Hello,

We sell learning toys to nurseries and parents. We need a screen-free coding robot in the shape of a bear, for children of three to five. The child keys in a row of moves on its back (forward, back, left, right, action) and presses start. The bear then drives them on a printed mat with 150 mm squares. A seventh key clears the program. The eyes should light in seven colours, and it should make sounds.

Each move is one square, or a quarter turn on the spot. A square should take no more than 2 seconds on fresh cells. After ten moves the bear's middle must still be in the right square. It has to climb onto and off a mat 2 mm thick.

Size: at most 140 mm long, 125 mm wide and 70 mm high, and no more than 350 g with cells. It must run for 3 hours on ordinary household cells that a parent can buy anywhere. The cell door must need a tool.

It will be used indoors on floors with hair and fluff, and it will be stood on, dropped and pushed along by hand with the power off. EN 71-1 applies. Our own test plan is 110 N on the crown or forehead, 90 N near the tip of an ear, each for 10 seconds, 70 N from a thumb on a key, and a drop from 850 mm. We want a smooth head with no screws in sight.

We plan 50,000 a year. It is a mid-priced toy, so cost matters in every part, though it must not feel flimsy.

We work with contract makers who do plastic and rubber moulding, blow moulding, die casting, pressing, turning, wire and spring work, headed parts, circuit assembly, printing and sewing. They also buy in motors and other standard parts.

Please send us a proposal.

**Design reasoning**

Heights are above the floor. The nose points forward, and sizes are in mm.

## What the squares and the children ask for

- **Move:** 150 in 2 s means at least 75 mm/s. Ten squares are 1,500 of travel, so the wheels must be counted, not timed.
- **Mat edge:** whatever hangs below 2 must be able to ride up.
- **Abuse:** 110 N on the head, 90 N on an ear, 70 N on a key, and wheels turned by force from outside.

## Fitting cells, drive and keys under one dome

**1. Two driven wheels and a ball.** A steered axle cannot turn on the spot. Two wheels on one line can, with a track of 76. A quarter turn is π/4 × 76 = 60 at each tyre, or 0.59 of a wheel turn. An 8 mm steel ball carries the nose.

**2. Three AA cells, lying across, ahead of the axle.**
- Two cells give 3 V, too little for a blue lamp once they run down.
- A fourth cell adds a pitch of 14.8 between the ball and the drive. The bear grows from 126 to 140.8 and misses the length limit.
- Three C cells of about 65 g each would bring the mass to 260 − 69 + 195 = 386 g, over the limit.
- Cells above the drive would raise the key tops from 56 to about 72, also too high.

**3. Motors one behind the other.** Both lie across the body, 17 apart, between side plates 27.2 apart. End to end they take 2 × 27.3 = 54.6, which pushes each wheel out by 13.7 and makes the dome about 130 wide, over the limit.

**4. A skid at the tail.** With an estimated 15% of the weight on the ball, the centre of mass lies 0.15 × 65.6 = 10 ahead of the axle. The weight holds the nose down with 2.55 N × 10 = 25 N mm. A 2 N press at the back key's tip gives 2 × 22 = 44 N mm, so the bear tips. A ramped skid, 2.5 clear of the floor, catches it.

## Turning a motor's 7,000 rpm into one square

**5. Brushed 130 motors with counted gears.** A common 28 mm geared stepper needs no counting, but at about 15 rpm it takes 6 s a square. The 130 motor is cheap and gives 0.5 mN m at 7,000 rpm.

**6. Four spur stages.** 28:8, 28:8, 32:10 and 30:10 make 117.6:1, so the wheel turns at 60 rpm and the bear drives at 100 mm/s. Three stages would need 4.9:1 each. Even on an 8-tooth pinion the last wheel then has 39 teeth and a tip radius of about 10.2. With 0.65 of room and a cover wall of 1.2 it needs 12, and the axle is only 10.7 above the base's floor.

**7. Torque at each wheel.**

| Case | mN m |
|---|---|
| Climbing a 2 mm edge: 1.08 N × 16 × sin 29° | 8 |
| Tyre slips: 1.08 N × 0.75 × 16 | 13 |
| Motor gives: 0.5 × 117.6 × 60% | 35 |
| Clutch slips (estimate, to be tested) | 36 to 52 |

**8. A detent clutch inside the output gear.** A child who leans on the bear while pushing it can put far more than 13 mN m on a wheel, and the clutch caps what reaches the teeth. At 52 mN m the last mesh carries 52 / 7.5 = 6.9 N. Over a face of 3.9, with a form factor of 0.25, that is 6.9 / (3.9 × 0.5 × 0.25) = 14 MPa, against about 60 at which acetal yields and some 25 that it stands in long running.

**9. Twelve holes in the second compound gear.** It turns 9.6 times per wheel turn. Both edges of each hole give 12 × 2 × 9.6 = 230 counts, or 0.44 mm each. The optical forks hang under the main board, so no sensor wires are needed.

**10. A stepped steel axle.** It runs in the gear frame and in the gear cover. If a tyre takes 55 N, half the head load, the 3 mm wheel seat sees 55 × 3.5 / 2.65 = 73 MPa. C10C yields at about 200 even when soft, so it bears the head load. A drop onto one wheel hits harder, and that force must still be worked out.

## A head that can be stood on, with no screw in sight

**11. A one-piece ABS dome with a 2 mm wall.** Keys, grille, sockets and bosses all run upright, along the mould's draw. Only the eyes need slides. Four screws come up from below. Eight ribs in the skirt hang 0.1 above the base's lip and land on it under load.

**12. Ears welded from two halves.** A solid ear 9.6 thick would sink as it cools. Both halves share a tongue 12 × 7.2 that stands in a ribbed socket, held by one screw from inside. With 90 N on the ear, the tongue's stress is estimated at 30 to 40 MPa. ABS yields at 40 to 45, which leaves next to no margin, so both halves are polycarbonate, which yields at about 60.

**13. Seven keys on one silicone dome mat.** Seven bought switches would mean 350,000 a year to place and solder. The mat is one piece with carbon pills, over gold pads on the key board. Contact comes after 0.5. At 1.5 the key's own feet land on the board, so most of a thumb's load bypasses the mat and hangs on the key board's four 2 mm screws.

**14. Eyes, sound and supply.** Three lamps behind each blue-tinted lens mix to seven colours. A 28 mm speaker sits under 67 holes of 1.8. The door has two hooks and a captive M2.5 screw. The contact pips lie 0.5 behind the slots' lips, so a reversed cell does not touch.

## Making 50,000 a year

- **Moulded ABS:** shell, keys, base, door, gear frame, covers, wheels, speaker clamp, switch cap. All need draft and even walls.
- **Moulded acetal:** gears, clutch hubs, ball retainer, for low friction and springy arms.
- **Moulded PC, TPE and pressed silicone:** ears and lenses, tyres, dome mat.
- **Stamped and nickelled steel:** four cell contacts with barbs.
- **Cold headed steel:** axles, with rolled knurls.
- **Assembled FR4 boards:** main board, key board and two eye boards. They are drawn bare; lamps, gold pads and circuits aren't in the model yet.
- **Bought:** motors, pins, ball, springs, speaker, switch, fuse, forks, plugs, 25 tapping screws.

## Wires

- The supply runs from the fuse on the plus contact through the slide switch to the main board, held in clips on the cell well.
- Each motor has its own plugged pair.
- A 14-way ribbon, 150 long, joins base and head. The head can lie beside the base while it is plugged in, and the slack folds between two guides.

## Order of assembly and service

1. Fit nut, ball, retainer, switch, contacts and fuse in the base.
2. Push the gear pins into the gear frame and snap in the motors. Add gears and grease.
3. Press hub and wheel on each axle from opposite ends, with output gear and cover between them. Screw the covers on and stretch the tyres over the rims.
4. Screw the drive into the base, then the main board, with its forks astride the holed gears. Plug in motors and supply.
5. In the upturned shell fit ears, lenses, eye boards, keys, mat, key board, speaker and clamp.
6. Plug in the ribbon, close the body upside down with four screws, then fit cells and door.

For service, four screws free the head and one plug parts it from the base.

## Check against the brief

| Target | Verdict |
|---|---|
| 140 × 125 × 70 | Met: 126 × 110 × 60, over the ears |
| 350 g | Met: 260 g estimated |
| Square in 2 s, fresh cells | To be tested: 1.5 s at the motor's rated speed; starting, braking and the motor's series resistor add to that |
| Quarter turn on the spot | Met by layout |
| Right square after ten moves | To be tested |
| 2 mm mat | To be tested; torque suffices, and the ball's lip at 1.3 has a ramp |
| 3 hours | To be tested: 2.4 Ah / (2 W / 4.5 V) = 5.4 h nominal, less at this draw |
| Head 110 N, ear 90 N, key 70 N, 850 mm drop, EN 71-1 | To be tested |
| Hair and fluff | To be tested; covers wrap the gears, but the forks' windows and the axles have no seals |
| Hand pushing | To be tested; the clutch is there for it |
| Household cells, door needs a tool, no visible screws on the head | Met |
| Sound | To be tested: the speaker has its seat, but its circuit isn't drawn yet |
| Seven colours | To be tested; the lens's blue tint dims red and yellow, so the lens must become clear or milky |
| 50,000 a year, mid-priced | Not costed |

Weak spots, which all stay open:

- **Ear:** polycarbonate can crack round a tapping screw, and an ear that snaps leaves sharp edges within a child's reach. The hole for the ear's screw is 2.2 wide, against 2.05 in the ABS parts, to strain it less. Before release it must still be tested for cracks.
- **Drift:** tyres that differ by 0.1 in diameter turn the bear 3.5° over ten squares and put it about 46 aside, out of 75 allowed. Turns add to that, by an error still to be worked out. The controller must trim each bear's counts after a trial run.
- **Clutch after the counter:** if a wheel jams and the clutch slips, the counts go on and the bear loses its place. A second, coarser counter on the axle, past the clutch, must halt the run.
- **Flat cells:** a start is estimated to leave 2 V for a controller that needs 1.8. That is too thin for an estimate: the motors must be ramped up gently, and the dip calculated anew.
- **Nose:** it reaches 76 ahead of the axle, 1 over the line when the axle stands mid-square. The brief asks only for the bear's middle, which lies 13 ahead of the axle; after a turn that takes 13 of the 75 allowed for drift.

design.py (build123d, millimetres) builds the pieces and their assembly, and ends with product, the parts list, where each made piece names the folder of its shop programs. Its other words: bodies: what moves as one, the first standing still; joins: how the copies of a body hold; joints: a tree, each at 0 in the pose drawn; holds_by: the pair that keeps a setting, or hand, or load; flexible: thin and springy; stops: copies that meet at the end of a range; couples: gears, screws, belts and cables; rolls: how it runs on the floor; cables: drawn only; order: each copy with the way it comes from, and how far; show: about six seconds of the product at work; along: threaded on before the wire is fixed; bends: pressed aside as the other moves; yearly: how many are made in a year; spec: the ratings, loads, sizes and flows of such a product; turn: leaves its place by turning; drives: what moves each axis. Part 1 of 3:

FILE: design.py
"""Screen-free coding bear: a two-wheeled floor robot with seven keys. The nose points to -y, its left side is +x."""
import functools
import math

from build123d import *


def sin(degrees):
    return math.sin(math.radians(degrees))


def cos(degrees):
    return math.cos(math.radians(degrees))


def tan(degrees):
    return math.tan(math.radians(degrees))


def toward(start, distance, angle):
    return start[0] + distance * cos(angle), start[1] + distance * sin(angle)


LEFT, RIGHT = SIDES = 1, -1
DRAFT, DEEP_DRAFT = 0.5, 0.75

# Screws for plastics: thread, length, pilot hole, clearance hole, boss
BIG_D, BIG_L, BIG_PILOT, BIG_CLEAR, BIG_BOSS = 2.6, 8, 2.05, 2.9, 5.4
SMALL_D, SMALL_L, SMALL_PILOT, SMALL_CLEAR, SMALL_BOSS = 2, 6, 1.6, 2.3, 4.4

# Shell: an egg in plan, lofted along three guide curves whose poles run from the rim to the crown
RIM_Z, CROWN_Z, CROWN_Y = 4.3, 54.2, -3
GUIDE_Z = (RIM_Z, 19, 25, 40, 51, CROWN_Z, CROWN_Z)
GUIDE_SIDE = (51.4, 51, 52, 44, 36, 17, 0)
GUIDE_NOSE = (-66, -65.6, -64, -61, -47, -35, CROWN_Y)
GUIDE_TAIL = (60, 59.6, 55, 57, 55, 23, CROWN_Y)
FULLNESS, EGG = 0.03, 0.08
WALL = 2
LIP_SEATS, LIP_SEAT_T, LIP_SEAT_GAP = (-82, -62, -38, 15), 1.1, 0.1  # ribs in the skirt that bear on the base's lip, by their angle in plan
GRILLE_Y, GRILLE_PITCH, GRILLE_HOLE, GRILLE_RINGS = -32, 3, 1.8, (6, 14, 20, 26)

# Ears
EAR_X, EAR_Y, EAR_Z, EAR_R, EAR_HALF, EAR_FULLNESS = 39, -23.5, 44.2, 15.8, 4.8, 0.69
EAR_WALL, EAR_GAP = 1.5, 0.05
TONGUE_IN, TONGUE_STEP, TONGUE_OUT, TONGUE_FOOT, TONGUE_TOE = 27.8, 35.2, 39.8, 33, 26  # a stepped tongue of both halves, which stands in a socket of the shell
TONGUE_T, TONGUE_PLAY, TONGUE_LEAD, SOCKET_WALL, SOCKET_FLOOR = 7.2, 0.08, 0.4, 1.3, 1.8
STEM_W, STEM_T, STEM_TOP, WEB_W, WEB_TOP = 6.4, 4.6, 46.8, 3, 41  # in the tongue: the stem that takes the screw, and a web on which the halves are welded
STEM_X, STEM_SEAT = TONGUE_IN + STEM_W / 2, TONGUE_FOOT - SOCKET_FLOOR
STEM_PILOT, PILOT_TOP = 2.2, STEM_SEAT + BIG_L + 0.8  # the ears' polycarbonate needs a wider pilot than ABS
SOCKETS = [(TONGUE_IN, TONGUE_STEP, TONGUE_FOOT), (TONGUE_STEP, TONGUE_OUT, TONGUE_TOE - 0.4)]  # from, to, floor; the toe and its gate stay clear
EAR_GUSSETS, GUSSET_SLOPE = [(28.5, 32, -14), (28.5, 32, 27), (35, 25.5, -14), (35, 25.5, 27)], 30  # x, lowest z, reach along y
WELD_LIP_W, WELD_LIP_H, WELD_SEAM, RIDGE_W, RIDGE_H = 0.75, 0.35, 0.1, 0.6, 0.35  # step joint; a ridge on its lip melts and fills the seam
EAR_PINS, EAR_PIN_D = [toward((0, 0), 8.5, angle) for angle in (120, -60)], 1.6
EAR_RIBS, EAR_RIB_T = [((-6, 0.8), 48), ((-6, -0.9), 10)], 1.3  # from the stem to the rim: start and angle

# Eyes: round seen from the front, on a face that leans 45 degrees up and outward
EYE_X, EYE_Y, EYE_Z, EYE_D, EYE_LEAN = 22.6, -52.5, 32.2, 6, 45
LENS_SINK, LENS_CROWN_R = 0.2, 40
LENS_SEAT, LENS_WALL, LENS_FLANGE_D, LENS_L = 2.9, 1.1, 8, 9.7
EYE_BOARD_Y, EYE_BOARD_T, EYE_BOARD_W, EYE_BOARD_NECK = -40, 1, 12, 8
EYE_BOARD_FOOT, EYE_BOARD_SHOULDER, EYE_BOARD_TOP = 24.2, 31.2, 35.7
EYE_WIRES, EYE_WIRE_Z, EYE_WIRE_HOLE = (-3, -1, 1, 3), 25.7, 0.7

# Keys: a cross of arrows round the start key, and two round keys on the front diagonals
KEYS_Y, KEY_TOP, KEY_EDGE_R, KEY_PLAY = 10, 56, 0.5, 0.2
ROUND_KEY_D, ROUND_KEY_OUT = 12, 25
ARROW_TAIL, ARROW_NECK, ARROW_TIP, ARROW_SHANK, ARROW_ANGLE, ARROW_R = 9.5, 13.1, 22.2, 7.9, 37.5, 0.7
ARROW_TURNS = {"forward key": -90, "left key": 0, "back key": 90, "right key": 180}
ROUND_KEYS = {"start key": (0, KEYS_Y), "clear key": toward((0, KEYS_Y), ROUND_KEY_OUT, -45), "action key": toward((0, KEYS_Y), ROUND_KEY_OUT, -135)}
SLEEVE_Z, SLEEVE_WALL, KEY_WALL, KEY_FLANGE, KEY_TRAVEL = 47, 1.1, 1.2, 1, 1.5
PLUNGER_OUT, PLUNGER_D = 15.5, 2.2
KEY_PADS = {**{name: toward((0, KEYS_Y), PLUNGER_OUT, turn) for name, turn in ARROW_TURNS.items()}, **ROUND_KEYS}
ROUND_TURNS = {"start key": 45, "clear key": 135, "action key": 45}  # the side of each key's locating rib
ARROW_FEET, ROUND_FEET, FOOT_D = [(21.4, 0), (13.4, 6.3), (13.4, -6.3)], [(0, 5.85), (0, -5.85)], 2
LOCATING_RIB_W, LOCATING_RIB_H = 1.2, 2.2
BOARD_T, KEY_BOARD_TOP, MAT_T, PILL_D, PILL_T, PILL_GAP = 1.2, 42.4, 1, 3, 0.5, 0.5
KEY_BOARD_Z, MAT_TOP, PLUNGER_Z = KEY_BOARD_TOP - BOARD_T, KEY_BOARD_TOP + MAT_T, SLEEVE_Z - KEY_FLANGE
KEY_BOARD_FRONT = -14
KEY_BOARD_EDGE = [(24.5, KEY_BOARD_FRONT), (24.5, 12.5), (6, 34)]
KEY_BOARD_SCREWS = [toward((0, KEYS_Y), out, angle) for out, angle in ((13, -45), (13, -135), (16, 45), (16, 135))]
MAT_PILOT_D = 3.5

# Speaker, 28 mm
SPEAKER_D, SPEAKER_TOP, SPEAKER_H, SPEAKER_RIM, MAGNET_D = 28, 43, 5, 2.2, 13
SPEAKER_TAGS = [toward((0, 0), 10.3, angle) for angle in (30, 50)]
PAD_D, PAD_T, PAD_SQUEEZE = 12, 1.5, 0.5
CLAMP_X, CLAMP_T, CLAMP_TOP = 18.8, 1.6, SPEAKER_TOP - SPEAKER_H - PAD_T + PAD_SQUEEZE

# Base
BASE_Z, BASE_PARTING, FLOOR_Z, LIP_Z, BACKING_Z = 3.5, 4.2, 5.3, 8.5, 11
CASE_SCREWS = [(side * x, y, face, cored) for x, y, face, cored in ((40.5, -13, 23, 33), (21.4, 47.6, 14.5, 32)) for side in SIDES]  # tower and boss meet at face
TOWER_D, TOWER_WEB, TOWER_RIM, TOWER_TIE_Z = 8.2, 1.5, 1.2, 19
BALL_D, BALL_Y, BALL_LIP_Z, RETAINER_Z, RETAINER_T, RETAINER_X, RETAINER_W, RETAINER_RIM = 8, -55.6, 1.3, 9.8, 1.6, 9, 8.8, 2.6
BALL_LIP_D, BALL_LIP_T = 6.7, 0.3  # the lip meets the ball 33 degrees under its middle, too steep to wedge it
SKID_Z, SKID_D, SKID_RAMP = 2.5, 9, 22  # the tyres keep their grip across a step of 2
SWITCH_Y, SWITCH_Z, SWITCH_X, SWITCH_EAR_T, SWITCH_H, SWITCH_TRAVEL, SWITCH_PITCH = 5.6, 11.2, 7.5, 0.4, 5, 3, 3
KNOB_W, KNOB_L, NUB_W, NUB_L = 3, 4, 2.2, 4

# Cell well for three AA cells (IEC LR6, 14.5 x 50.5 at most)
CELL_L, CELL_Z, CELL_PITCH, WELL_Y = 50.3, 12.9, 14.8, -24.5
WELL_X, WELL_HALF, WELL_ROOF, WELL_WALL = 27.4, 22.3, 20.3, 1.5
DOOR_TOP, DOOR_LEDGE, DOOR_PLAY, DOOR_TAB_X, DOOR_TAB_Y, DOOR_TAB_W, COLLAR_Z = 5.5, 1, 0.2, 33.5, 5.5, 9, 7
DOOR_END_X, DOOR_END_W, DOOR_HEEL_W, DOOR_RIB_T, DOOR_RIB_Z, DOOR_RIM_Z = -39.6, 7, 28, 1.2, 9.8, 8.4
DOOR_SCREW_X, DOOR_CUP_D, DOOR_SEAT, DOOR_CUP_TOP, NUT_Z, NUT_FLATS = -35, 8, 5.8, 7.6, 9, 5
HOOK_Z, HOOK_TOP, HOOK_T, HOOK_REACH = FLOOR_Z + 0.15, 7.4, 3.2, 3
KEEPER_D, KEEPER_T = 5, 0.5  # a nylon washer that grips the door screw's thread and keeps it captive
NUT_TOP = NUT_Z + 2
CONTACT_T, CONTACT_H, CONTACT_W, CONTACT_Z, CONTACT_CORNER = 0.3, 14.5, 12.6, DOOR_TOP + 0.2, 0.5
PIP_D, PIP_H = 5, 0.7  # the pip lies 0.5 behind the slot's lips: a cell's nub reaches it, a reversed cell doesn't
BARB_UP, BARB_L, BARB_OUT = 3, 1.8, 0.35
TAG_W, TAG_L, TAG_Y, PILOT_D = 3, 5.5, -3.2, 1.6
SPRING_WIRE, SPRING_BASE_R, SPRING_TIP_R, SPRING_TURNS, SPRING_FREE = 0.5, 3.7, 1.7, 4, 7  # 3.3 to 4.7 N on cells 49.2 to 50.5 long
CONTACT_X = WELL_X - (CONTACT_Z - DOOR_TOP) * tan(DRAFT)
CONTACT_FACE = WELL_X - (CELL_Z - DOOR_TOP) * tan(DRAFT) - CONTACT_T
MINUS_X = CELL_L - (CONTACT_FACE - PIP_H)
CELL_ROWS = [(WELL_Y + row * CELL_PITCH, way) for row, way in ((-1, 1), (0, -1), (1, 1))]  # y, and the way that the plus end points
CLIPS, CLIP_SLOT = [(12, -11.5, 0), (-12, -11.5, 0), (-21.5, -26, 90)], 1.15  # on the well's roof, for the supply wires
FUSE_W, FUSE_L, FUSE_T, FUSE_PITCH, FUSE_WIRE, FUSE_LEADS = 7.4, 12, 3, 5.1, 0.5, (6.5, 3)
FOLD_FRONT, FOLD_REAR, FOLD_R, FOLD_HALF = -45, -20, 1.9, 7.6  # the ribbon's folds, between two guides on the well's roof

# Gear train, from the axle back to the motor: wheel teeth, pinion teeth, profile shift, bearing of the pinion's shaft
MODULE, PRESSURE_ANGLE, CENTRE_PLAY = 0.5, 20, 0.1
STAGES = [(30, 10, 0.3, 38), (32, 10, 0.3, 10), (28, 8, 0.4, -80), (28, 8, 0.4, None)]
MOTOR_BEARING = {LEFT: 159, RIGHT: 21}  # the motors lie one behind the other
CENTRES = [MODULE * (wheel + pinion) / 2 + CENTRE_PLAY for wheel, pinion, _, _ in STAGES]
TYRE_D, WHEEL_W, TRACK, WHEEL_RIM_D, WHEEL_RIB_D, WHEEL_RIB_W, TYRE_SHOULDER, TYRE_STRETCH = 32, 7, 76, 26.6, 28.6, 1.6, 1.5, 0.025
AXLE = (10, TYRE_D / 2)  # (y, z), as all shafts
THIRD = toward(AXLE, CENTRES[0], STAGES[0][3])
SECOND = toward(THIRD, CENTRES[1], STAGES[1][3])
FIRST = toward(SECOND, CENTRES[2], STAGES[2][3])
MOTOR = {side: toward(FIRST, CENTRES[3], MOTOR_BEARING[side]) for side in SIDES}
# Along the shafts, from the middle outward: wheel's inner face, its outer face, the pinion's end
PINION_X, FIRST_X, SECOND_X, THIRD_X, OUTPUT_X = (15.5, 19), (16.1, 18.7, 22.3), (19.6, 21.6, 26.3), (23.5, 25.9, 30.4), (26.5, 29.5, 30.4)
END_FLOAT, PIN_D, PIN_L, GEAR_BORE, PIN_BOSS, PRESS = 0.15, 1.5, 12, 1.6, 3.8, 0.02
GEAR_PINS = [(FIRST, 14), (SECOND, 16.5), (THIRD, 20.3)]  # shaft, inner end
AXLE_X, AXLE_L, AXLE_PLAY, AXLE_GRIP, AXLE_BOSS = 15.9, 25.5, 0.1, 0.04, 5.6
JOURNAL_D, HUB_SEAT_D, AXLE_D, WHEEL_SEAT_D = 2.8, 3.5, 4.5, 3  # the axle's steps, from the inner end; the collar AXLE_D runs in the cover
WHEEL_X = TRACK / 2 - WHEEL_W / 2
ENCODER_HOLES, ENCODER_R, ENCODER_HOLE = 12, 4.7, 1.2
CLUTCH_R, CLUTCH_NOTCHES, NOTCH_RAMP, DETENT_OUT, DETENT_R, DETENT_PRELOAD = 5.3, 12, 22, 4.75, 0.8, 0.04
CLUTCH_ARM_R, CLUTCH_ARM_T, CLUTCH_ARM_ANGLE = 4.5, 1.1, 75

# 130 motor, catalogue sizes: brush holder and tags on one flat. Its knurled shaft is ordered short, to end flush with the pinion
MOTOR_D, MOTOR_FLATS, MOTOR_L, NOSE_D, NOSE_L, TAIL_D, TAIL_L, SHAFT_D, SHAFT_L = 20.1, 15.1, 25, 6.15, 1.7, 10, 2.3, 2, 5.4
MOTOR_TAG_BACK, MOTOR_TAG_APART, MOTOR_TAG_OUT, HOLDER_W, HOLDER_L, HOLDER_OUT = 23.3, 3.2, 10.5, 8.6, 4, 8.6

# Gear case
PLATE_IN, PLATE_OUT, DECK_Z, DECK_TOP, FRAME_WALL, FRAME_FRONT, FRAME_REAR = 13.6, 15.3, 28.55, 30, 1.4, -0.45, 47.9
FOOT_Z, FOOT_TOP, FRONT_FOOT_X, FRONT_FOOT_Y, REAR_FOOT_Y = 12, 13.6, 9.5, -5, 51.5
FRAME_PEGS = [(0, -5.5, DECK_Z), (-7.5, 51, FOOT_Z)]  # on the base: one for a hole in the front foot, one for a slot in the rear foot
TAG_ROOM, POCKET_RIBS = 3.4, (-3.5, 7.5)  # the front wall stands off the motor's tags, in line with the axles
PAWL_T, PAWL_BARB, PAWL_ROOT_Z, PAWL_SLIT = 1.15, 0.5, 7.3, 1  # two pawls in a side plate snap in under each motor's nose
DECK_MID, FOOT_MID = (DECK_Z + DECK_TOP) / 2, (FOOT_Z + FOOT_TOP) / 2
COVER_FLANGE, COVER_WALL, COVER_IN, COVER_OUT, COVER_BOSS_OUT, GEAR_ROOM = 1.6, 1.2, 30.55, 32, 33.4, 0.65
COVER_SCREWS, COVER_PEGS, PEG_D = [(2.2, 31.2), (44.8, 30.6)], [(2, 24.6), (45.5, 9)], 2

# Main board and its two optical forks
MAIN_Z, MAIN_HALF, MAIN_FRONT, MAIN_REAR, MAIN_CORNER = 34.2, 30, -2, 38, 8
MAIN_TOP = MAIN_Z + BOARD_T
MAIN_SCREWS, MAIN_PEGS = [(0, 25), (-10, 7.6)], [(10, 7.6), (9, 25)]
FORK_X, FORK_W, FORK_T, FORK_GAP, FORK_TIP, FORK_HOLE = (SECOND_X[0] + SECOND_X[1]) / 2, 6.4, 4.2, 3, 27.6, 0.8
FORK_LEADS = [(-2.5, -1.25), (-2.5, 1.25), (2.5, 1.25), (2.5, -1.25)]

# Side-entry JST sockets: ways, pitch, width, depth, height; and the x at which each stands on its board's edge
RIBBON, EYE_LEAD, SPEAKER_LEAD = (14, 1, 16, 4.25, 2.9), (4, 1, 6, 4.25, 2.9), (2, 1, 4, 4.25, 2.9)  # series SH
MOTOR_LEAD, SUPPLY_LEAD = (2, 1.5, 6, 6, 3.7), (2, 2, 5.9, 7.6, 4.8)  # series ZH and PH
EYE_SOCKET_X, SPEAKER_SOCKET_X, MOTOR_SOCKET_X, SUPPLY_SOCKET_X, SOCKET_BACK, PLUG_OUT = 19.3, 12.1, 4.6, -24, 0.8, 2
SUPPLY_PIN_BACK, SUPPLY_PIN_HOLE = 6.25, 0.75


# Moulded features. Each is given by its size at z0 and narrows toward z1.
def post(d, x, y, z0, z1, draft=DRAFT):
    plane, height = Plane((x, y, z0), z_dir=(0, 0, z1 - z0)), abs(z1 - z0)
    return Solid.make_cone(d / 2, d / 2 - height * tan(draft), height, plane) if draft else Solid.make_cylinder(d / 2, height, plane)


def prism(sketch, z0, z1, draft=DRAFT):
    solid = Solid.extrude(sketch.face(), (0, 0, abs(z1 - z0)))
    if draft:
        solid = solid.draft([face for face in solid.faces() if face.bounding_box().size.Z > 0.01], Plane.XY, draft)
    return Pos(0, 0, z0) * (solid if z1 > z0 else solid.mirror(Plane.XY))


def oblong(x0, x1, y0, y1, r=0):
    with BuildSketch() as sketch:
        with Locations(((x0 + x1) / 2, (y0 + y1) / 2)):
            RectangleRounded(abs(x1 - x0), abs(y1 - y0), r) if r else Rectangle(abs(x1 - x0), abs(y1 - y0))
    return sketch.sketch


def rib(x0, x1, y0, y1, z0, z1, r=0, draft=DRAFT):
    return prism(oblong(x0, x1, y0, y1, r), z0, z1, draft)


def block(x0, x1, y0, y1, z0, z1):
    return rib(x0, x1, y0, y1, z0, z1, draft=0)


def pilot(d, x, y, z0, z1):
    """A drafted pilot hole for a screw, d across halfway down its thread."""
    return post(d + 0.05, x, y, z0, z1, DEEP_DRAFT)


def lead_in(d, x, y, z, way, size=0.3):
    """The chamfer at the mouth of a hole that runs from z along way."""
    return post(d + 2 * size, x, y, z, z + way * (size + 0.1), 45)


def polygon(corners, r=0):
    with BuildSketch() as sketch:
        with BuildLine():
            Polyline(corners, close=True)
        make_face()
        if r:
            fillet(sketch.vertices(), r)
    return sketch.sketch


def symmetric(half):
    return half + [(-x, y) for x, y in reversed(half)]


# Shell
def guide(poles, t):
    n = len(poles) - 1
    return sum(math.comb(n, i) * t**i * (1 - t) ** (n - i) * pole for i, pole in enumerate(poles))


def plan_point(angle, inset, t=0.0):
    """A point of the shell's level section at t along the guides (0 at the rim, 1 at the crown), inset from the outside."""
    nose, tail = guide(GUIDE_NOSE, t), guide(GUIDE_TAIL, t)
    across = guide(GUIDE_SIDE, t) * (1 - inset / GUIDE_SIDE[0])
    along = (tail - nose) * (0.5 - inset / (GUIDE_TAIL[0] - GUIDE_NOSE[0]))
    full = 1 + FULLNESS * sin(2 * angle) ** 2
    return across * full * cos(angle) * (1 + EGG * sin(angle)), (nose + tail) / 2 + along * full * sin(angle)


def plan(inset, t=0.0, z=None):
    if z is None:
        z = RIM_Z + (guide(GUIDE_Z, t) - RIM_Z) * (1 - inset / (CROWN_Z - RIM_Z))
    points = [Vector(*plan_point(angle, inset, t), z) for angle in range(90, 450, 15)]
    return Wire([Edge.make_spline(points, periodic=True, parameters=list(range(len(points) + 1)))])


@functools.cache
def dome(inset=0.0):
    """The solid dome. Its last section lies inside the opening of the forward key."""
    return Solid.make_loft([plan(inset, 0.985 * k / 14) for k in range(15)])


def arrow(grow=0.0):
    """An arrow that points along +x from the middle of the cross; its tail is hollowed round the start key."""
    tip, neck, shank, tail = ARROW_TIP + grow / sin(ARROW_ANGLE), ARROW_NECK - grow, ARROW_SHANK / 2 + grow, ARROW_TAIL - grow
    barb, heel = (tip - neck) * tan(ARROW_ANGLE), math.sqrt(tail**2 - shank**2)
    with BuildSketch() as sketch:
        with BuildLine():
            Polyline((heel, -shank), (neck, -shank), (neck, -barb), (tip, 0), (neck, barb), (neck, shank), (heel, shank))
            ThreePointArc((heel, shank), (tail, 0), (heel, -shank))
        make_face()
        corners = [(v.X, v.Y) for v in sketch.vertices()]
        necks = [c for c in corners if math.dist((c[0], abs(c[1])), (neck, shank)) < 0.01]
        fillet([v for v in sketch.vertices() if (v.X, v.Y) not in necks], min(max(ARROW_R + grow, 0.4), 1.5))
        fillet([v for v in sketch.vertices() if any(math.dist((v.X, v.Y), c) < 0.01 for c in necks)], 0.4)
    return sketch.sketch


def arrow_place(turn):
    return Location((0, KEYS_Y, 0), (0, 0, turn))


def round_place(key):
    return Location(ROUND_KEYS[key], ROUND_TURNS[key])


def eye_axis(side):
    """z runs out of the eye along -y, and y the way that its face leans back."""
    return Plane((side * EYE_X, EYE_Y, EYE_Z), x_dir=(cos(EYE_LEAN), 0, -side * sin(EYE_LEAN)), z_dir=(0, -1, 0)).location


def behind_face(depth, size=24):
    """In the eye's own frame: what lies deeper than depth under its leaning face."""
    return Rot(-EYE_LEAN, 0, 0) * block(-size / 2, size / 2, -size / 2, size / 2, -depth - size, -depth)


def eye_hole(side, reach=12):
    return eye_axis(side) * post(EYE_D + 0.2 + 2 * reach * tan(DRAFT), 0, 0, reach, -12).cut(behind_face(LENS_SEAT))


def grille_holes():
    rings = [toward((0, GRILLE_Y), GRILLE_PITCH * (ring + 1), 360 * k / count) for ring, count in enumerate(GRILLE_RINGS) for k in range(count)]
    return [post(GRILLE_HOLE, x, y, SPEAKER_TOP, KEY_TOP, 0) for x, y in [(0, GRILLE_Y), *rings]]


def key_holes():
    arrow_hole = prism(arrow(KEY_PLAY), SLEEVE_Z, KEY_TOP)
    return [arrow_place(turn) * arrow_hole for turn in ARROW_TURNS.values()] + [post(ROUND_KEY_D + 2 * KEY_PLAY, x, y, SLEEVE_Z, KEY_TOP, DEEP_DRAFT) for x, y in ROUND_KEYS.values()]


def ear_sockets():
    half = TONGUE_T / 2 + TONGUE_PLAY
    steps = lambda side: [rib(side * (x0 - TONGUE_PLAY - more), side * (TONGUE_OUT + TONGUE_PLAY + more), EAR_Y - half - more, EAR_Y + half + more, CROWN_Z, floor)
                          for x0, _, floor in SOCKETS for more in [(CROWN_Z - floor) * tan(DRAFT)]]
    return [upper.fuse(lower) for upper, lower in map(steps, SIDES)]


def stem_hole(side):
    return post(BIG_CLEAR, side * STEM_X, EAR_Y, STEM_SEAT, TONGUE_FOOT, 0)


def hanging_boss(d, x, y, z, top=CROWN_Z):
    """A boss under the dome, d across at its face."""
    return post(d + 2 * (top - z) * tan(DEEP_DRAFT), x, y, top, z, DEEP_DRAFT)


def hanging_rib(x0, x1, y0, y1, z, top=CROWN_Z, r=0):
    more = (top - z) * tan(DRAFT)
    return rib(min(x0, x1) - more, max(x0, x1) + more, min(y0, y1) - more, max(y0, y1) + more, top, z, r)


def ear_gusset(x, z, reach):
    """A rib from an ear's socket along y, whose lower edge rises from z at the socket to the dome at reach."""
    way, half = math.copysign(1, reach), TONGUE_T / 2 + SOCKET_WALL
    flank = polygon([(EAR_Y + way * half / 2, z), (EAR_Y + way * half, z), (EAR_Y + reach, z + (abs(reach) - half) * tan(GUSSET_SLOPE)), (EAR_Y + reach, CROWN_Z), (EAR_Y + way * half / 2, CROWN_Z)])
    return hanging_rib(x - 0.55, x + 0.55, EAR_Y, EAR_Y + reach + way, z - 1) & Plane.YZ * prism(flank, x - 2, x + 2, 0)


@functools.cache
def shell_room():
    """The shell's inside: the inner dome, less all that hangs from it."""
    sleeve_grow = KEY_PLAY + SLEEVE_WALL + (CROWN_Z - SLEEVE_Z) * tan(DRAFT)
    sleeve = prism(arrow(sleeve_grow), CROWN_Z, SLEEVE_Z).cut(post(2 * ARROW_TAIL + 2, 0, 0, CROWN_Z + 1, SLEEVE_Z - 1, -DRAFT))
    ring = hanging_boss(SPEAKER_D + 0.6, 0, GRILLE_Y, SPEAKER_TOP).cut(post(SPEAKER_D - 1.8, 0, GRILLE_Y, SPEAKER_TOP, CROWN_Z + 1, DEEP_DRAFT))
    with BuildPart() as room:
        add(dome(WALL))
        # flat seats for the lenses' flanges
        add([eye_axis(side) * behind_face(-4).cut(behind_face(LENS_SEAT, 30)) for side in SIDES], mode=Mode.SUBTRACT)
        # sleeves that guide the keys
        add([arrow_place(turn) * sleeve for turn in ARROW_TURNS.values()], mode=Mode.SUBTRACT)
        notch = block(0, ROUND_KEY_D, -LOCATING_RIB_W / 2 - KEY_PLAY, LOCATING_RIB_W / 2 + KEY_PLAY, SLEEVE_Z, SLEEVE_Z + LOCATING_RIB_H + 0.3)
        add([round_place(key) * hanging_boss(ROUND_KEY_D + 2 * (KEY_PLAY + SLEEVE_WALL), 0, 0, SLEEVE_Z).cut(notch) for key in ROUND_KEYS], mode=Mode.SUBTRACT)
        # bosses of the key board, with pilots through the dome mat
        add([hanging_boss(SMALL_BOSS - 0.2, x, y, MAT_TOP).fuse(post(MAT_PILOT_D, x, y, MAT_TOP, KEY_BOARD_TOP, 0)).cut(pilot(SMALL_PILOT, x, y, KEY_BOARD_TOP, KEY_BOARD_TOP + 8)) for x, y in KEY_BOARD_SCREWS], mode=Mode.SUBTRACT)
        # speaker seat with three locating lugs, and the bosses of its clamp
        lug = hanging_rib(SPEAKER_D / 2 + 0.2, SPEAKER_D / 2 + 1.3, -1.5, 1.5, SPEAKER_TOP - SPEAKER_RIM)
        add(ring.fuse(*[Location((0, GRILLE_Y), angle) * lug for angle in (-90, 40, 140)]), mode=Mode.SUBTRACT)
        add([hanging_boss(SMALL_BOSS, side * CLAMP_X, GRILLE_Y, CLAMP_TOP).cut(pilot(SMALL_PILOT, side * CLAMP_X, GRILLE_Y, CLAMP_TOP, CLAMP_TOP + 7)) for side in SIDES], mode=Mode.SUBTRACT)
        # sockets of the ears, with ribs that spread a tug at the ear over the dome
        half = TONGUE_T / 2 + SOCKET_WALL
        for side in SIDES:
            add([hanging_rib(side * (x0 - SOCKET_WALL), side * (TONGUE_OUT + SOCKET_WALL), EAR_Y - half, EAR_Y + half, floor - SOCKET_FLOOR, r=1.2) for x0, _, floor in SOCKETS], mode=Mode.SUBTRACT)
            add([ear_gusset(side * x, floor, y) for x, floor, y in EAR_GUSSETS], mode=Mode.SUBTRACT)
        # ribs that seat the skirt on the base's lip
        seat = hanging_rib(0, 2 * WALL, -LIP_SEAT_T / 2, LIP_SEAT_T / 2, LIP_Z + LIP_SEAT_GAP, 30)
        add([Location(plan_point(turn, 2 * WALL), turn) * seat for angle in LIP_SEATS for turn in (angle, 180 - angle)], mode=Mode.SUBTRACT)
        # a rib that keeps the door's nut in its trap, and a notch that clears the base's gate
        clear = DOOR_SCREW_X - 1.7
        add(hanging_rib(-GUIDE_SIDE[0], clear, WELL_Y - 0.45, WELL_Y + 0.45, NUT_TOP + 0.3, 32).fuse(hanging_rib(clear - 1.1, clear, WELL_Y - 1.6, WELL_Y + 1.6, NUT_TOP + 0.3, 32)), mode=Mode.SUBTRACT)
        add(rib(-2.5, 2.5, GUIDE_NOSE[0] + WALL - 0.6, GUIDE_NOSE[0] + 2 * WALL, RIM_Z, RIM_Z + 1.6))
        # slotted posts for the eye boards
        edge, front = EYE_BOARD_W / 2, EYE_BOARD_Y - EYE_BOARD_T
        for side in SIDES:
            x = side * EYE_X
            slot = rib(x - edge - 0.2, x + edge + 0.2, front - 0.15, EYE_BOARD_Y + 0.15, EYE_BOARD_FOOT + 2, EYE_BOARD_SHOULDER)
            add([hanging_rib(x + way * (edge - 1), x + way * (edge + 1.2), front - 1.1, EYE_BOARD_Y + 1.1, EYE_BOARD_FOOT + 2, 46).cut(slot) for way in SIDES], mode=Mode.SUBTRACT)
        # bosses of the case screws
        add([hanging_boss(BIG_BOSS - 0.4, x, y, face, 42).cut(pilot(BIG_PILOT, x, y, face, cored), lead_in(BIG_PILOT, x, y, face, 1)) for x, y, face, cored in CASE_SCREWS], mode=Mode.SUBTRACT)
    return room.part


def make_shell():
    with BuildPart() as shell:
        add(dome())
        add(shell_room(), mode=Mode.SUBTRACT)
        add(key_holes(), mode=Mode.SUBTRACT)
        add(grille_holes(), mode=Mode.SUBTRACT)
        add([eye_hole(side) for side in SIDES], mode=Mode.SUBTRACT)
        add([*ear_sockets(), *[stem_hole(side) for side in SIDES]], mode=Mode.SUBTRACT)
    return shell.part


# Ears: two welded halves each, about the ear's centre; the root follows the dome
def pebble(inset, way):
    """Half of the ear's full round: the front for way = -1, the back for 1."""
    r, half = EAR_R - inset, way * (EAR_HALF - inset)
    with BuildPart() as body:
        with BuildSketch():
            with BuildLine():
                Bezier((0, half), (EAR_FULLNESS * r, half), (r, EAR_FULLNESS * half), (r, 0))
                Polyline((r, 0), (0, 0), (0, half))
            make_face()
        revolve(axis=Axis.Y)
    return body.part.rotate(Axis.Y, 135)


def head_under_ear():
    return Pos(-EAR_X, -EAR_Y, -EAR_Z) * dome(-EAR_GAP)


def ear_prism(corners, y0, y1, draft=DEEP_DRAFT):
    """corners: (x, z) in the product."""
    return Plane.XZ * prism(polygon([(x - EAR_X, z - EAR_Z) for x, z in corners]), -y0, -y1, draft)


def tongue(y0, y1):
    return ear_prism([(TONGUE_IN, TONGUE_FOOT), (TONGUE_STEP, TONGUE_FOOT), (TONGUE_STEP, TONGUE_TOE), (TONGUE_OUT, TONGUE_TOE), (TONGUE_OUT, WEB_TOP), (TONGUE_IN + STEM_W, STEM_TOP), (TONGUE_IN, STEM_TOP)], y0, y1, 0)


def tongue_plate(way):
    """One face of the tongue, which runs up into the ear's wall; its feet have a lead-in."""
    plate = tongue(way * STEM_T / 2, way * TONGUE_T / 2)
    outer = plate.faces().sort_by(Axis.Y)[-1 if way > 0 else 0]
    return plate.chamfer(TONGUE_LEAD, None, [edge for edge in outer.edges().filter_by(Axis.X) if edge.center().Z < WEB_TOP - EAR_Z])


def stem(y0, y1, draft=DEEP_DRAFT):
    return ear_prism([(TONGUE_IN, TONGUE_FOOT), (TONGUE_IN + STEM_W, TONGUE_FOOT), (TONGUE_IN + STEM_W, STEM_TOP), (TONGUE_IN, STEM_TOP)], y0, y1, draft)


def web(y0, y1, draft=DEEP_DRAFT):
    return ear_prism([(TONGUE_OUT - WEB_W, TONGUE_TOE), (TONGUE_OUT, TONGUE_TOE), (TONGUE_OUT, WEB_TOP), (TONGUE_OUT - WEB_W, WEB_TOP)], y0, y1, draft)


def rim_ring(section):
    """section: (r, y), turned about the ear's axis."""
    with BuildPart() as ring:
        with BuildSketch():
            add(polygon(section))
        revolve(axis=Axis.Y)
    return ring.part.rotate(Axis.Y, 135)


def weld_ridges():
    """The energy directors, on the front half's lip and web."""
    r, x = EAR_R - EAR_WALL + WELD_LIP_W / 2, TONGUE_OUT - WEB_W / 2 - EAR_X
    ridge = lambda at: [(at - RIDGE_W / 2, WELD_LIP_H), (at + RIDGE_W / 2, WELD_LIP_H), (at, WELD_LIP_H + RIDGE_H)]
    return [rim_ring(ridge(r)) - Pos(0.5, 0, 0.5) * head_under_ear(), prism(polygon(ridge(x)), TONGUE_TOE + 1 - EAR_Z, WEB_TOP - 1 - EAR_Z, 0)]


def ear_ribs():
    """They reach from the back wall into the front half, and spread the tongue's load over the ear"""
    ribs = [Plane.XZ * Location(start, angle) * rib(0, 2 * EAR_R, -EAR_RIB_T / 2, EAR_RIB_T / 2, -EAR_HALF, STEM_T / 2, draft=DEEP_DRAFT) for start, angle in EAR_RIBS]
    return ribs[0].fuse(*ribs[1:]) & pebble(EAR_WALL - 0.1, 1).fuse(pebble(EAR_WALL + 0.2, -1))


def stem_pilot(foot=TONGUE_FOOT):
    return post(STEM_PILOT, STEM_X - EAR_X, 0, foot - EAR_Z, PILOT_TOP - EAR_Z, 0)


def root_relief():
    edge = head_under_ear() & Plane.XZ * Pos(0, 0, TONGUE_T / 2) * Face.make_rect(3 * EAR_R, 3 * EAR_R)
    return Solid.extrude(edge.face(), (0, -EAR_HALF, 0)) & tongue(-TONGUE_T / 2, -2 * EAR_HALF)


@functools.cache
def make_left_ear_front():
    """As moulded: the tips of its ridges stand 0.25 into the back half, and melt in the weld"""
    inner = EAR_R - EAR_WALL
    with BuildPart() as ear:
        add(pebble(0, -1))
        add(pebble(EAR_WALL, -1), mode=Mode.SUBTRACT)
        add(rim_ring([(inner, 0), (inner + WELD_LIP_W, 0), (inner + WELD_LIP_W, WELD_LIP_H), (inner, WELD_LIP_H)]))
        add(head_under_ear(), mode=Mode.SUBTRACT)
        add(root_relief(), mode=Mode.SUBTRACT)  # in front of the tongue the root runs along the mould's draw, 0.3 off the dome at most
        # its share of the tongue, by which the socket and the pins hold it without the weld
        add([tongue_plate(-1), web(-STEM_T / 2, WELD_LIP_H)])
        add(weld_ridges())
        # sockets for the back half's pins
        add([Plane.XZ * post(EAR_PIN_D + 2.2, x, z, EAR_HALF - EAR_WALL + 0.1, 0) for x, z in EAR_PINS])
        add([Plane.XZ * post(EAR_PIN_D + 0.1, x, z, 0, 2.4, 0) for x, z in EAR_PINS], mode=Mode.SUBTRACT)
    return ear.part


@functools.cache
def make_left_ear_back():
    inner, floor = EAR_R - EAR_WALL, WELD_LIP_H + WELD_SEAM
    with BuildPart() as ear:
        add(pebble(0, 1))
        add(pebble(EAR_WALL, 1), mode=Mode.SUBTRACT)
        add(ear_ribs())
        # the step that takes the front half's lip, and room for its web
        add(rim_ring([(inner - 0.3, -STEM_T), (inner + WELD_LIP_W + 0.05, -STEM_T), (inner + WELD_LIP_W + 0.05, floor), (inner - 0.3, floor)]), mode=Mode.SUBTRACT)
        add(ear_prism([(x + 0.15 * a, z + 0.15 * b) for x, a, z, b in ((TONGUE_OUT - WEB_W, -1, TONGUE_TOE, -1), (TONGUE_OUT, 1, TONGUE_TOE, -1), (TONGUE_OUT, 1, WEB_TOP, 1), (TONGUE_OUT - WEB_W, -1, WEB_TOP, 1))], floor, -STEM_T, 0), mode=Mode.SUBTRACT)
        add(head_under_ear(), mode=Mode.SUBTRACT)
        # its share of the tongue, with the stem that takes the screw
        add([tongue_plate(1), stem(STEM_T / 2, -STEM_T / 2), web(STEM_T / 2, floor)])
        add(stem_pilot(), mode=Mode.SUBTRACT)
        hollow = [(STEM_X + way * (STEM_W / 2 - EAR_WALL), z) for way, z in ((-1, PILOT_TOP + EAR_WALL), (1, PILOT_TOP + EAR_WALL), (1, STEM_TOP - EAR_WALL), (-1, STEM_TOP - EAR_WALL))]
        add(ear_prism(hollow, -STEM_T / 2, STEM_T / 2), mode=Mode.SUBTRACT)
        add([Plane.XZ * post(EAR_PIN_D + 0.08, x, z, -(EAR_HALF - EAR_WALL + 0.1), 2) for x, z in EAR_PINS])
    return ear.part


def make_right_ear_front():
    with BuildPart() as ear:
        add(make_left_ear_front())
        mirror(about=Plane.YZ, mode=Mode.REPLACE)
    return ear.part


def make_right_ear_back():
    with BuildPart() as ear:
        add(make_left_ear_back())
        mirror(about=Plane.YZ, mode=Mode.REPLACE)
    return ear.part


def make_eye_lens():
    crown = Rot(-EYE_LEAN, 0, 0) * Pos(0, 0, -LENS_SINK - LENS_CROWN_R) * Rot(0, 90, 0) * Solid.make_sphere(LENS_CROWN_R)
    with BuildPart() as lens:
        add(post(EYE_D + 0.02, 0, 0, -LENS_SEAT - 2, 5).fuse(post(EYE_D + 0.02, 0, 0, -LENS_SEAT - 2, -LENS_L)))
        add(crown, mode=Mode.INTERSECT)
        # leaning flange, and the hollow that faces the lamps
        add((post(LENS_FLANGE_D, 0, 0, -LENS_L, 2, 0) & behind_face(LENS_SEAT)).cut(behind_face(LENS_SEAT + LENS_WALL, 30)))
        add(post(EYE_D - 2 * LENS_WALL, 0, 0, -LENS_L, 2) & behind_face(1.8), mode=Mode.SUBTRACT)
    return lens.part


# Keys, in the product's heights
def make_arrow_key():
    with BuildPart() as key:
        add(prism(arrow(), SLEEVE_Z, KEY_TOP))
        fillet(key.edges().group_by(Axis.Z)[-1], KEY_EDGE_R)
        # flange, hollow, plunger, and three feet that end the stroke on the key board
        extrude(Pos(0, 0, PLUNGER_Z) * arrow(KEY_FLANGE), amount=KEY_FLANGE, dir=(0, 0, 1))
        add(prism(arrow(-KEY_WALL), PLUNGER_Z, KEY_TOP - 1.5), mode=Mode.SUBTRACT)
        add(post(PLUNGER_D, PLUNGER_OUT, 0, KEY_TOP - 1.5, PLUNGER_Z))
        add([post(FOOT_D, x, y, PLUNGER_Z, KEY_BOARD_TOP + KEY_TRAVEL) for x, y in ARROW_FEET])
    return key.part


def make_round_key():
    with BuildPart() as key:
        add(post(ROUND_KEY_D, 0, 0, SLEEVE_Z, KEY_TOP, DEEP_DRAFT))
        fillet(key.edges().group_by(Axis.Z)[-1], KEY_EDGE_R)
        # flange, locating rib, hollow, plunger, and two feet that end the stroke on the key board
        add(post(ROUND_KEY_D + 2 * KEY_FLANGE, 0, 0, SLEEVE_Z, PLUNGER_Z, 0))
        add(block(0, ROUND_KEY_D / 2 + KEY_FLANGE - 0.1, -LOCATING_RIB_W / 2, LOCATING_RIB_W / 2, SLEEVE_Z, SLEEVE_Z + LOCATING_RIB_H))
        add(post(ROUND_KEY_D - 2 * KEY_WALL, 0, 0, PLUNGER_Z, KEY_TOP - 1.5), mode=Mode.SUBTRACT)
        add(post(PLUNGER_D, 0, 0, KEY_TOP - 1.5, PLUNGER_Z))
        add([post(FOOT_D, x, y, PLUNGER_Z, KEY_BOARD_TOP + KEY_TRAVEL) for x, y in ROUND_FEET])
    return key.part


def key_feet():
    feet = [arrow_place(turn) * Location(foot) for turn in ARROW_TURNS.values() for foot in ARROW_FEET] + [round_place(key) * Location(foot) for key in ROUND_KEYS for foot in ROUND_FEET]
    return [(foot.position.X, foot.position.Y) for foot in feet]


def key_board_outline():
    return polygon(symmetric(KEY_BOARD_EDGE), 2)


def make_dome_mat():
    """Seven collapsing domes on one sheet, each about 2 N, with air ways between them"""
    top, pill = PLUNGER_Z - KEY_BOARD_TOP, PILL_GAP + PILL_T
    with BuildPart() as hood:
        with BuildSketch(Plane.XZ):
            add(polygon([(0, MAT_T), (4.3, MAT_T), (2.6, 2.7), (2.6, top), (0, top)]))
        revolve(axis=Axis.Z)
    with BuildPart() as hollow:
        with BuildSketch(Plane.XZ):
            add(polygon([(0, 0), (3.5, 0), (3.5, MAT_T), (2.2, 2.3), (PILL_D / 2, 2.3), (PILL_D / 2, pill), (0, pill)]))
        revolve(axis=Axis.Z)
    middle = KEY_PADS["start key"]
    ways = [(middle, KEY_PADS[name]) for name in ARROW_TURNS] + [(KEY_PADS["forward key"], KEY_PADS[name]) for name in ("clear key", "action key")]
    with BuildPart() as mat:
        extrude(key_board_outline(), amount=MAT_T, dir=(0, 0, 1))
        with Locations(*KEY_PADS.values()):
            add(hood.part)
            add(hollow.part, mode=Mode.SUBTRACT)
        with BuildSketch():
            for a, b in ways:
                SlotCenterPoint(((a[0] + b[0]) / 2, (a[1] + b[1]) / 2), b, 1.2)
        extrude(amount=0.3, mode=Mode.SUBTRACT)
        with Locations(*KEY_BOARD_SCREWS):
            Hole(MAT_PILOT_D / 2 + 0.05)
        with Locations(*key_feet()):
            Hole(FOOT_D / 2 + 0.3)
    return mat.part


def make_contact_pill():
    with BuildPart() as pill:
        add(post(PILL_D, 0, 0, 0, PILL_T, 0))
    return pill.part


# Boards, bare
def make_key_board():
    with BuildPart() as board:
        extrude(key_board_outline(), amount=BOARD_T, dir=(0, 0, 1))
        with Locations(*KEY_BOARD_SCREWS):
            Hole(SMALL_CLEAR / 2)
    return board.part


def eye_board_outline():
    half = [(EYE_BOARD_W / 2, EYE_BOARD_FOOT), (EYE_BOARD_W / 2, EYE_BOARD_SHOULDER), (EYE_BOARD_NECK / 2, EYE_BOARD_SHOULDER), (EYE_BOARD_NECK / 2, EYE_BOARD_TOP - 1.5), (EYE_BOARD_NECK / 2 - 1.5, EYE_BOARD_TOP)]
    return polygon(symmetric([(x, z - EYE_Z) for x, z in half]), 0.6)


def make_eye_board():
    with BuildPart() as board:
        extrude(eye_board_outline(), amount=EYE_BOARD_T, dir=(0, 0, 1))
        with Locations(*[(x, EYE_WIRE_Z - EYE_Z) for x in EYE_WIRES]):
            Hole(EYE_WIRE_HOLE / 2)
    return board.part


def main_board_outline():
    return polygon(symmetric([(MAIN_HALF, MAIN_FRONT), (MAIN_HALF, MAIN_REAR - MAIN_CORNER), (MAIN_HALF - MAIN_CORNER, MAIN_REAR)]), 2)


def make_main_board():
    with BuildPart() as board:
        extrude(main_board_outline(), amount=BOARD_T, dir=(0, 0, 1))
        with Locations(*MAIN_SCREWS):
            Hole(SMALL_CLEAR / 2)
        with Locations(*MAIN_PEGS):
            Hole(PEG_D / 2 + 0.1)
        with Locations(*[(side * FORK_X + x, SECOND[0] + y) for side in SIDES for x, y in FORK_LEADS]):
            Hole(FORK_HOLE / 2)
        with Locations(*[(SUPPLY_SOCKET_X + way * SUPPLY_LEAD[1] / 2, MAIN_FRONT + SUPPLY_PIN_BACK) for way in SIDES]):
            Hole(SUPPLY_PIN_HOLE / 2)
    return board.part


def make_speaker_clamp():
    """A bar with a cup for the speaker's magnet"""
    with BuildPart() as clamp:
        with BuildSketch():
            SlotCenterToCenter(2 * CLAMP_X, 7)
            Circle(MAGNET_D / 2 + 1.4)
        extrude(amount=-CLAMP_T)
        with BuildSketch():
            Circle(MAGNET_D / 2 + 1.4)
            Circle(MAGNET_D / 2 + 0.2, mode=Mode.SUBTRACT)
        extrude(amount=2.2)
        with Locations(*[(side * CLAMP_X, 0) for side in SIDES]):
            Hole(SMALL_CLEAR / 2)
    return clamp.part


# Base: nothing of it shows from above
def door_outline(grow):
    """grow = 0 gives the recess in the base. The door keeps its width as far as the cells reach, and tapers to screw and hooks."""
    x, y = WELL_X + DOOR_LEDGE, WELL_HALF + DOOR_LEDGE
    half = [(DOOR_TAB_X, DOOR_HEEL_W / 2), (x, y), (-x, y), (DOOR_END_X, DOOR_END_W / 2)]
    with BuildSketch() as sketch:
        add(polygon([(x, WELL_Y + way * y) for way in SIDES for x, y in half[::way]], 1.5))
        if grow:
            offset(amount=grow)
    return sketch.sketch


def contact_places():
    """For each contact: its side, its middle in y and its width. The bridges come first, then the plus and the minus end."""
    return [(side, WELL_Y - side * CELL_PITCH / 2, CONTACT_W + CELL_PITCH) for side in SIDES] + [(side, WELL_Y + side * CELL_PITCH, CONTACT_W) for side in SIDES]


def ball_socket():
    r, lip = BALL_D / 2 + 0.15, BALL_LIP_D / 2
    with BuildPart() as socket:
        with BuildSketch(Plane.XZ):
            add(polygon([(0, BALL_LIP_Z), (lip, BALL_LIP_Z), (lip, BALL_LIP_Z + BALL_LIP_T), (r, BALL_LIP_Z + BALL_LIP_T + r - lip), (r + 0.1, RETAINER_Z - 0.3), (r + 0.4, RETAINER_Z), (0, RETAINER_Z)]))
        revolve(axis=Axis.Z)
    return Pos(0, BALL_Y) * socket.part


def peg(x, y, z0, z1):
    """A locating peg with a lead-in above z1."""
    return post(PEG_D, x, y, z0, z1, 0).fuse(post(PEG_D, x, y, z1, z1 + 0.5, 35))


def motor_finger(side):
    """It rises between the gear frame's pawls, and bears the motor's nose."""
    (y, z), r = MOTOR[side], NOSE_D / 2
    half = [(r + 0.1, FLOOR_Z), (r - PAWL_BARB - 0.15, z - r - 1), (r - PAWL_BARB - 0.8, z - r)]
    flank = polygon([(y + across, height) for across, height in symmetric(half)])
    finger = (rib(side * (PLATE_IN + 0.12), side * (PLATE_OUT - 0.05), y - 2 * r, y + 2 * r, FLOOR_Z, z) & Plane.YZ * prism(flank, 0, side * COVER_OUT, 0)).solid()
    return finger.chamfer(0.25, None, finger.edges().group_by(Axis.Z)[-1].filter_by(Axis.Y))


def skid_hole():
    return pilot(BIG_PILOT, 0, REAR_FOOT_Y, FOOT_Z, SKID_Z + 1.8)

def make_base():
    """Floor, lip, cell well and the seats of all that stands on them"""
    outer_x, outer_y, roof = WELL_X + WELL_WALL, WELL_HALF + WELL_WALL, WELL_ROOF + WELL_WALL
    slot_x = WHEEL_X - 0.8, WHEEL_X + WHEEL_W + 0.8
    slot_y = math.sqrt((TYRE_D / 2 + 0.8) ** 2 - (TYRE_D / 2 - FLOOR_Z) ** 2)
    with BuildPart() as base:
        add(Solid.make_loft([plan(WALL + 0.8, z=BASE_Z), plan(WALL + 0.15, z=BASE_PARTING), plan(WALL + 0.5, z=LIP_Z)], ruled=True))
        add(Solid.make_loft([plan(WALL + 1.9, z=FLOOR_Z), plan(WALL + 1.75, z=LIP_Z)], ruled=True), mode=Mode.SUBTRACT)

        # ribs that back the gear covers, and that tie these, the front towers and the ball's socket to the cell well
        add([rib(side * (COVER_OUT + 0.1), side * (slot_x[0] - 0.3), AXLE[0] - slot_y - 4, FIRST[0] + 2, FLOOR_Z, BACKING_Z) for side in SIDES])
        add([rib(side * (outer_x - 0.5), side * (COVER_OUT + 0.6), AXLE[0] - slot_y - 1.6, AXLE[0] - slot_y - 0.4, FLOOR_Z, BACKING_Z) for side in SIDES])
        add([rib(side * (outer_x - 0.5), x, y, y + 1.4, FLOOR_Z, TOWER_TIE_Z) for side, (x, y, _, _) in zip(SIDES, CASE_SCREWS)])
        add(rib(-0.7, 0.7, GUIDE_NOSE[0] + WALL + 1, WELL_Y - outer_y + 0.5, FLOOR_Z, LIP_Z))

        # cell well, with the door's recess under it
        extrude(Pos(0, 0, FLOOR_Z) * door_outline(1.4), amount=COLLAR_Z - FLOOR_Z, dir=(0, 0, 1))
        add(rib(-outer_x, outer_x, WELL_Y - outer_y, WELL_Y + outer_y, FLOOR_Z, roof, 1.8))
        add(post(DOOR_CUP_D + 3.2, DOOR_SCREW_X, WELL_Y, FLOOR_Z, NUT_Z))
        add(post(NUT_FLATS + 3.4, DOOR_SCREW_X, WELL_Y, NUT_Z, NUT_TOP + 0.1))
        extrude(Pos(0, 0, BASE_Z) * door_outline(0), amount=DOOR_TOP - BASE_Z, dir=(0, 0, 1), mode=Mode.SUBTRACT)
        add(rib(-WELL_X + 1.5, WELL_X - 1.5, WELL_Y - WELL_HALF, WELL_Y + WELL_HALF, DOOR_TOP, WELL_ROOF), mode=Mode.SUBTRACT)
        add([rib(-WELL_X + 4, WELL_X - 4, y - 0.7, y + 0.7, WELL_ROOF, CELL_Z + 3.5) for y in (WELL_Y - CELL_PITCH / 2, WELL_Y + CELL_PITCH / 2)])
        for side, y, width in contact_places():
            add(rib(side * (WELL_X - 3), side * WELL_X, y - width / 2 + 1, y + width / 2 - 1, DOOR_TOP, WELL_ROOF), mode=Mode.SUBTRACT)
            add(rib(side * (WELL_X - 0.7), side * WELL_X, y - width / 2 - 0.2, y + width / 2 + 0.2, DOOR_TOP, WELL_ROOF), mode=Mode.SUBTRACT)
        for side, y, _ in contact_places()[2:]:
            add(rib(side * (WELL_X - 1.4), side * (WELL_X - (WELL_ROOF - DOOR_TOP) * tan(DRAFT)), y + side * TAG_Y - TAG_W / 2 - 0.2, y + side * TAG_Y + TAG_W / 2 + 0.2, WELL_ROOF, roof), mode=Mode.SUBTRACT)
        for way in SIDES:
            y0, y1 = (WELL_Y + way * DOOR_TAB_Y + k * (DOOR_TAB_W / 2 + 0.3) for k in (-1, 1))
            add([block(DOOR_TAB_X - HOOK_T - 1, DOOR_TAB_X, y0, y1, DOOR_TOP, COLLAR_Z), block(DOOR_TAB_X, DOOR_TAB_X + HOOK_REACH, y0, y1, FLOOR_Z, COLLAR_Z)], mode=Mode.SUBTRACT)
        add([post(DOOR_CUP_D + 2 * DOOR_PLAY, DOOR_SCREW_X, WELL_Y, DOOR_TOP, DOOR_CUP_TOP), post(2.9, DOOR_SCREW_X, WELL_Y, DOOR_CUP_TOP, NUT_Z, 0)], mode=Mode.SUBTRACT)
        add(post(4, DOOR_END_X + 1.4, WELL_Y, BASE_Z, DOOR_TOP, 0), mode=Mode.SUBTRACT)  # notch for a fingernail
        with BuildSketch(Plane.XY.offset(NUT_Z)):  # trap for the M2.5 nut
            with Locations((DOOR_SCREW_X, WELL_Y)):
                RegularPolygon(NUT_FLATS / 2 - 0.02, 6, major_radius=False)
        extrude(amount=3, mode=Mode.SUBTRACT)

        # towers of the case screws
        for x, y, face, _ in CASE_SCREWS:
            add(post(TOWER_D, x, y, FLOOR_Z, face + TOWER_RIM))
            add([post(BIG_BOSS + 0.2, x, y, BASE_Z, face - TOWER_WEB), post(BIG_CLEAR, x, y, face - TOWER_WEB, face, 0), post(BIG_BOSS + 0.2, x, y, face + TOWER_RIM, face, 8)], mode=Mode.SUBTRACT)

        # ball socket at the nose, skid at the tail
        add([post(BALL_D + 3.1, 0, BALL_Y, FLOOR_Z, RETAINER_Z), post(BALL_D + 5.6, 0, BALL_Y, BASE_Z, BALL_LIP_Z, 50)])
        add([post(SMALL_BOSS, side * RETAINER_X, BALL_Y, FLOOR_Z, RETAINER_Z) for side in SIDES])
        add([ball_socket(), *[pilot(SMALL_PILOT, side * RETAINER_X, BALL_Y, RETAINER_Z, FLOOR_Z - 0.5) for side in SIDES]], mode=Mode.SUBTRACT)
        add(post(SKID_D, 0, REAR_FOOT_Y, BASE_Z, SKID_Z, 90 - SKID_RAMP))

        # bosses and pegs of the gear case; fingers and saddles that back the motors in a drop
        add([post(BIG_BOSS, 0, REAR_FOOT_Y, FLOOR_Z, FOOT_Z), *[post(BIG_BOSS, side * FRONT_FOOT_X, FRONT_FOOT_Y, roof, DECK_Z) for side in SIDES]])
        add([skid_hole(), *[pilot(BIG_PILOT, side * FRONT_FOOT_X, FRONT_FOOT_Y, DECK_Z, roof - 0.2) for side in SIDES]], mode=Mode.SUBTRACT)
        add([post(PEG_D + 1.4, x, y, foot, z).fuse(peg(x, y, z, z + FOOT_TOP - FOOT_Z)) for (x, y, z), foot in zip(FRAME_PEGS, (roof, FLOOR_Z))])
        for side, (y, z) in MOTOR.items():
            add(motor_finger(side))
            add(rib(-side * 5.3, -side * 6.7, y - 5, y + 5, FLOOR_Z, z - MOTOR_D / 2))

        # on the well's roof: props that keep the eye boards up in their slots, the ribbon's guides, and wire clips
        add([rib(side * FOLD_HALF, side * (FOLD_HALF + 1.3), FOLD_FRONT, FOLD_REAR, roof, roof + 5 * FOLD_R) for side in SIDES])
        add([rib(side * EYE_X - 0.7, side * EYE_X + 0.7, EYE_BOARD_Y - 3, EYE_BOARD_Y + 2, roof, EYE_BOARD_FOOT - 0.2) for side in SIDES])
        add([Location((x, y), turn) * rib(-1.5, 1.5, way * CLIP_SLOT / 2, way * (CLIP_SLOT / 2 + 1.2), roof, roof + 2.6) for x, y, turn in CLIPS for way in SIDES])

        # wheel slots
        add([rib(side * slot_x[0], side * slot_x[1], AXLE[0] - slot_y, AXLE[0] + slot_y, BASE_Z, FLOOR_Z, 0.8, 0) for side in SIDES], mode=Mode.SUBTRACT)

        # power switch
        add([post(SMALL_BOSS, side * SWITCH_X, SWITCH_Y, FLOOR_Z, SWITCH_Z) for side in SIDES])
        add([pilot(SMALL_PILOT, side * SWITCH_X, SWITCH_Y, SWITCH_Z, FLOOR_Z - 0.3) for side in SIDES], mode=Mode.SUBTRACT)
        add(block(-(NUB_W + SWITCH_TRAVEL) / 2 - 0.2, (NUB_W + SWITCH_TRAVEL) / 2 + 0.2, SWITCH_Y - NUB_L / 2 - 0.2, SWITCH_Y + NUB_L / 2 + 0.2, BASE_Z, FLOOR_Z), mode=Mode.SUBTRACT)
    return base.part


def make_battery_door():
    """Hooks in by two tabs and is shut by a sunk screw; four ribs run between and beside the cells"""
    edge, end = DOOR_TAB_X - DOOR_PLAY, WELL_X - 2
    ribs = [(CELL_PITCH / 2, DOOR_RIB_Z), (WELL_HALF - DOOR_PLAY - DOOR_RIB_T / 2, DOOR_RIM_Z)]
    with BuildPart() as door:
        extrude(Pos(0, 0, BASE_Z) * door_outline(-DOOR_PLAY), amount=DOOR_TOP - BASE_Z, dir=(0, 0, 1))
        for y, top in [(WELL_Y + way * out, top) for out, top in ribs for way in SIDES]:
            flank = polygon(symmetric([(end, DOOR_TOP), (end - 1.5, top)]))
            add(rib(-WELL_X, WELL_X, y - DOOR_RIB_T / 2, y + DOOR_RIB_T / 2, DOOR_TOP, top) & Plane.XZ * prism(flank, -y - 1, -y + 1, 0))
        add(post(DOOR_CUP_D, DOOR_SCREW_X, WELL_Y, DOOR_TOP, DOOR_CUP_TOP))
        add([post(5.6, DOOR_SCREW_X, WELL_Y, BASE_Z, DOOR_SEAT), post(2.7, DOOR_SCREW_X, WELL_Y, DOOR_SEAT, DOOR_CUP_TOP, 0)], mode=Mode.SUBTRACT)
        add(post(KEEPER_D + 0.3, DOOR_SCREW_X, WELL_Y, DOOR_CUP_TOP, DOOR_CUP_TOP - KEEPER_T - 0.1, 0), mode=Mode.SUBTRACT)
        hook = polygon([(edge - HOOK_T, DOOR_TOP), (edge - HOOK_T, HOOK_Z), (DOOR_TAB_X + HOOK_REACH, HOOK_Z), (DOOR_TAB_X + HOOK_REACH, HOOK_TOP), (edge - 0.8, HOOK_TOP)])
        add([Plane.XZ * prism(hook, -y - DOOR_TAB_W / 2, -y + DOOR_TAB_W / 2, 0) for y in (WELL_Y - DOOR_TAB_Y, WELL_Y + DOOR_TAB_Y)])
    return door.part


BRIDGE_W, BRIDGE_PIPS, BRIDGE_PILOT = CONTACT_W + CELL_PITCH, (-CELL_PITCH / 2, CELL_PITCH / 2), (CONTACT_H - 2, 0)
END_PILOT = (CONTACT_H + TAG_L - TAG_W / 2, TAG_Y)


def contact_outline(width, tag=False):
    """Corners with their radii; x points up the slot, and a barb on each edge bites into it."""
    half, r = width / 2, CONTACT_CORNER
    edge = [(0, half, r), (BARB_UP, half, 0), (BARB_UP, half + BARB_OUT, 0), (BARB_UP + 0.3, half + BARB_OUT, 0), (BARB_UP + BARB_L, half, 0), (CONTACT_H, half, r)]
    lug = [(x, TAG_Y + way * TAG_W / 2, r) for x, way in ((CONTACT_H, -1), (CONTACT_H + TAG_L, -1), (CONTACT_H + TAG_L, 1), (CONTACT_H, 1))]
    return [(x, -y, radius) for x, y, radius in edge] + lug * tag + edge[::-1]
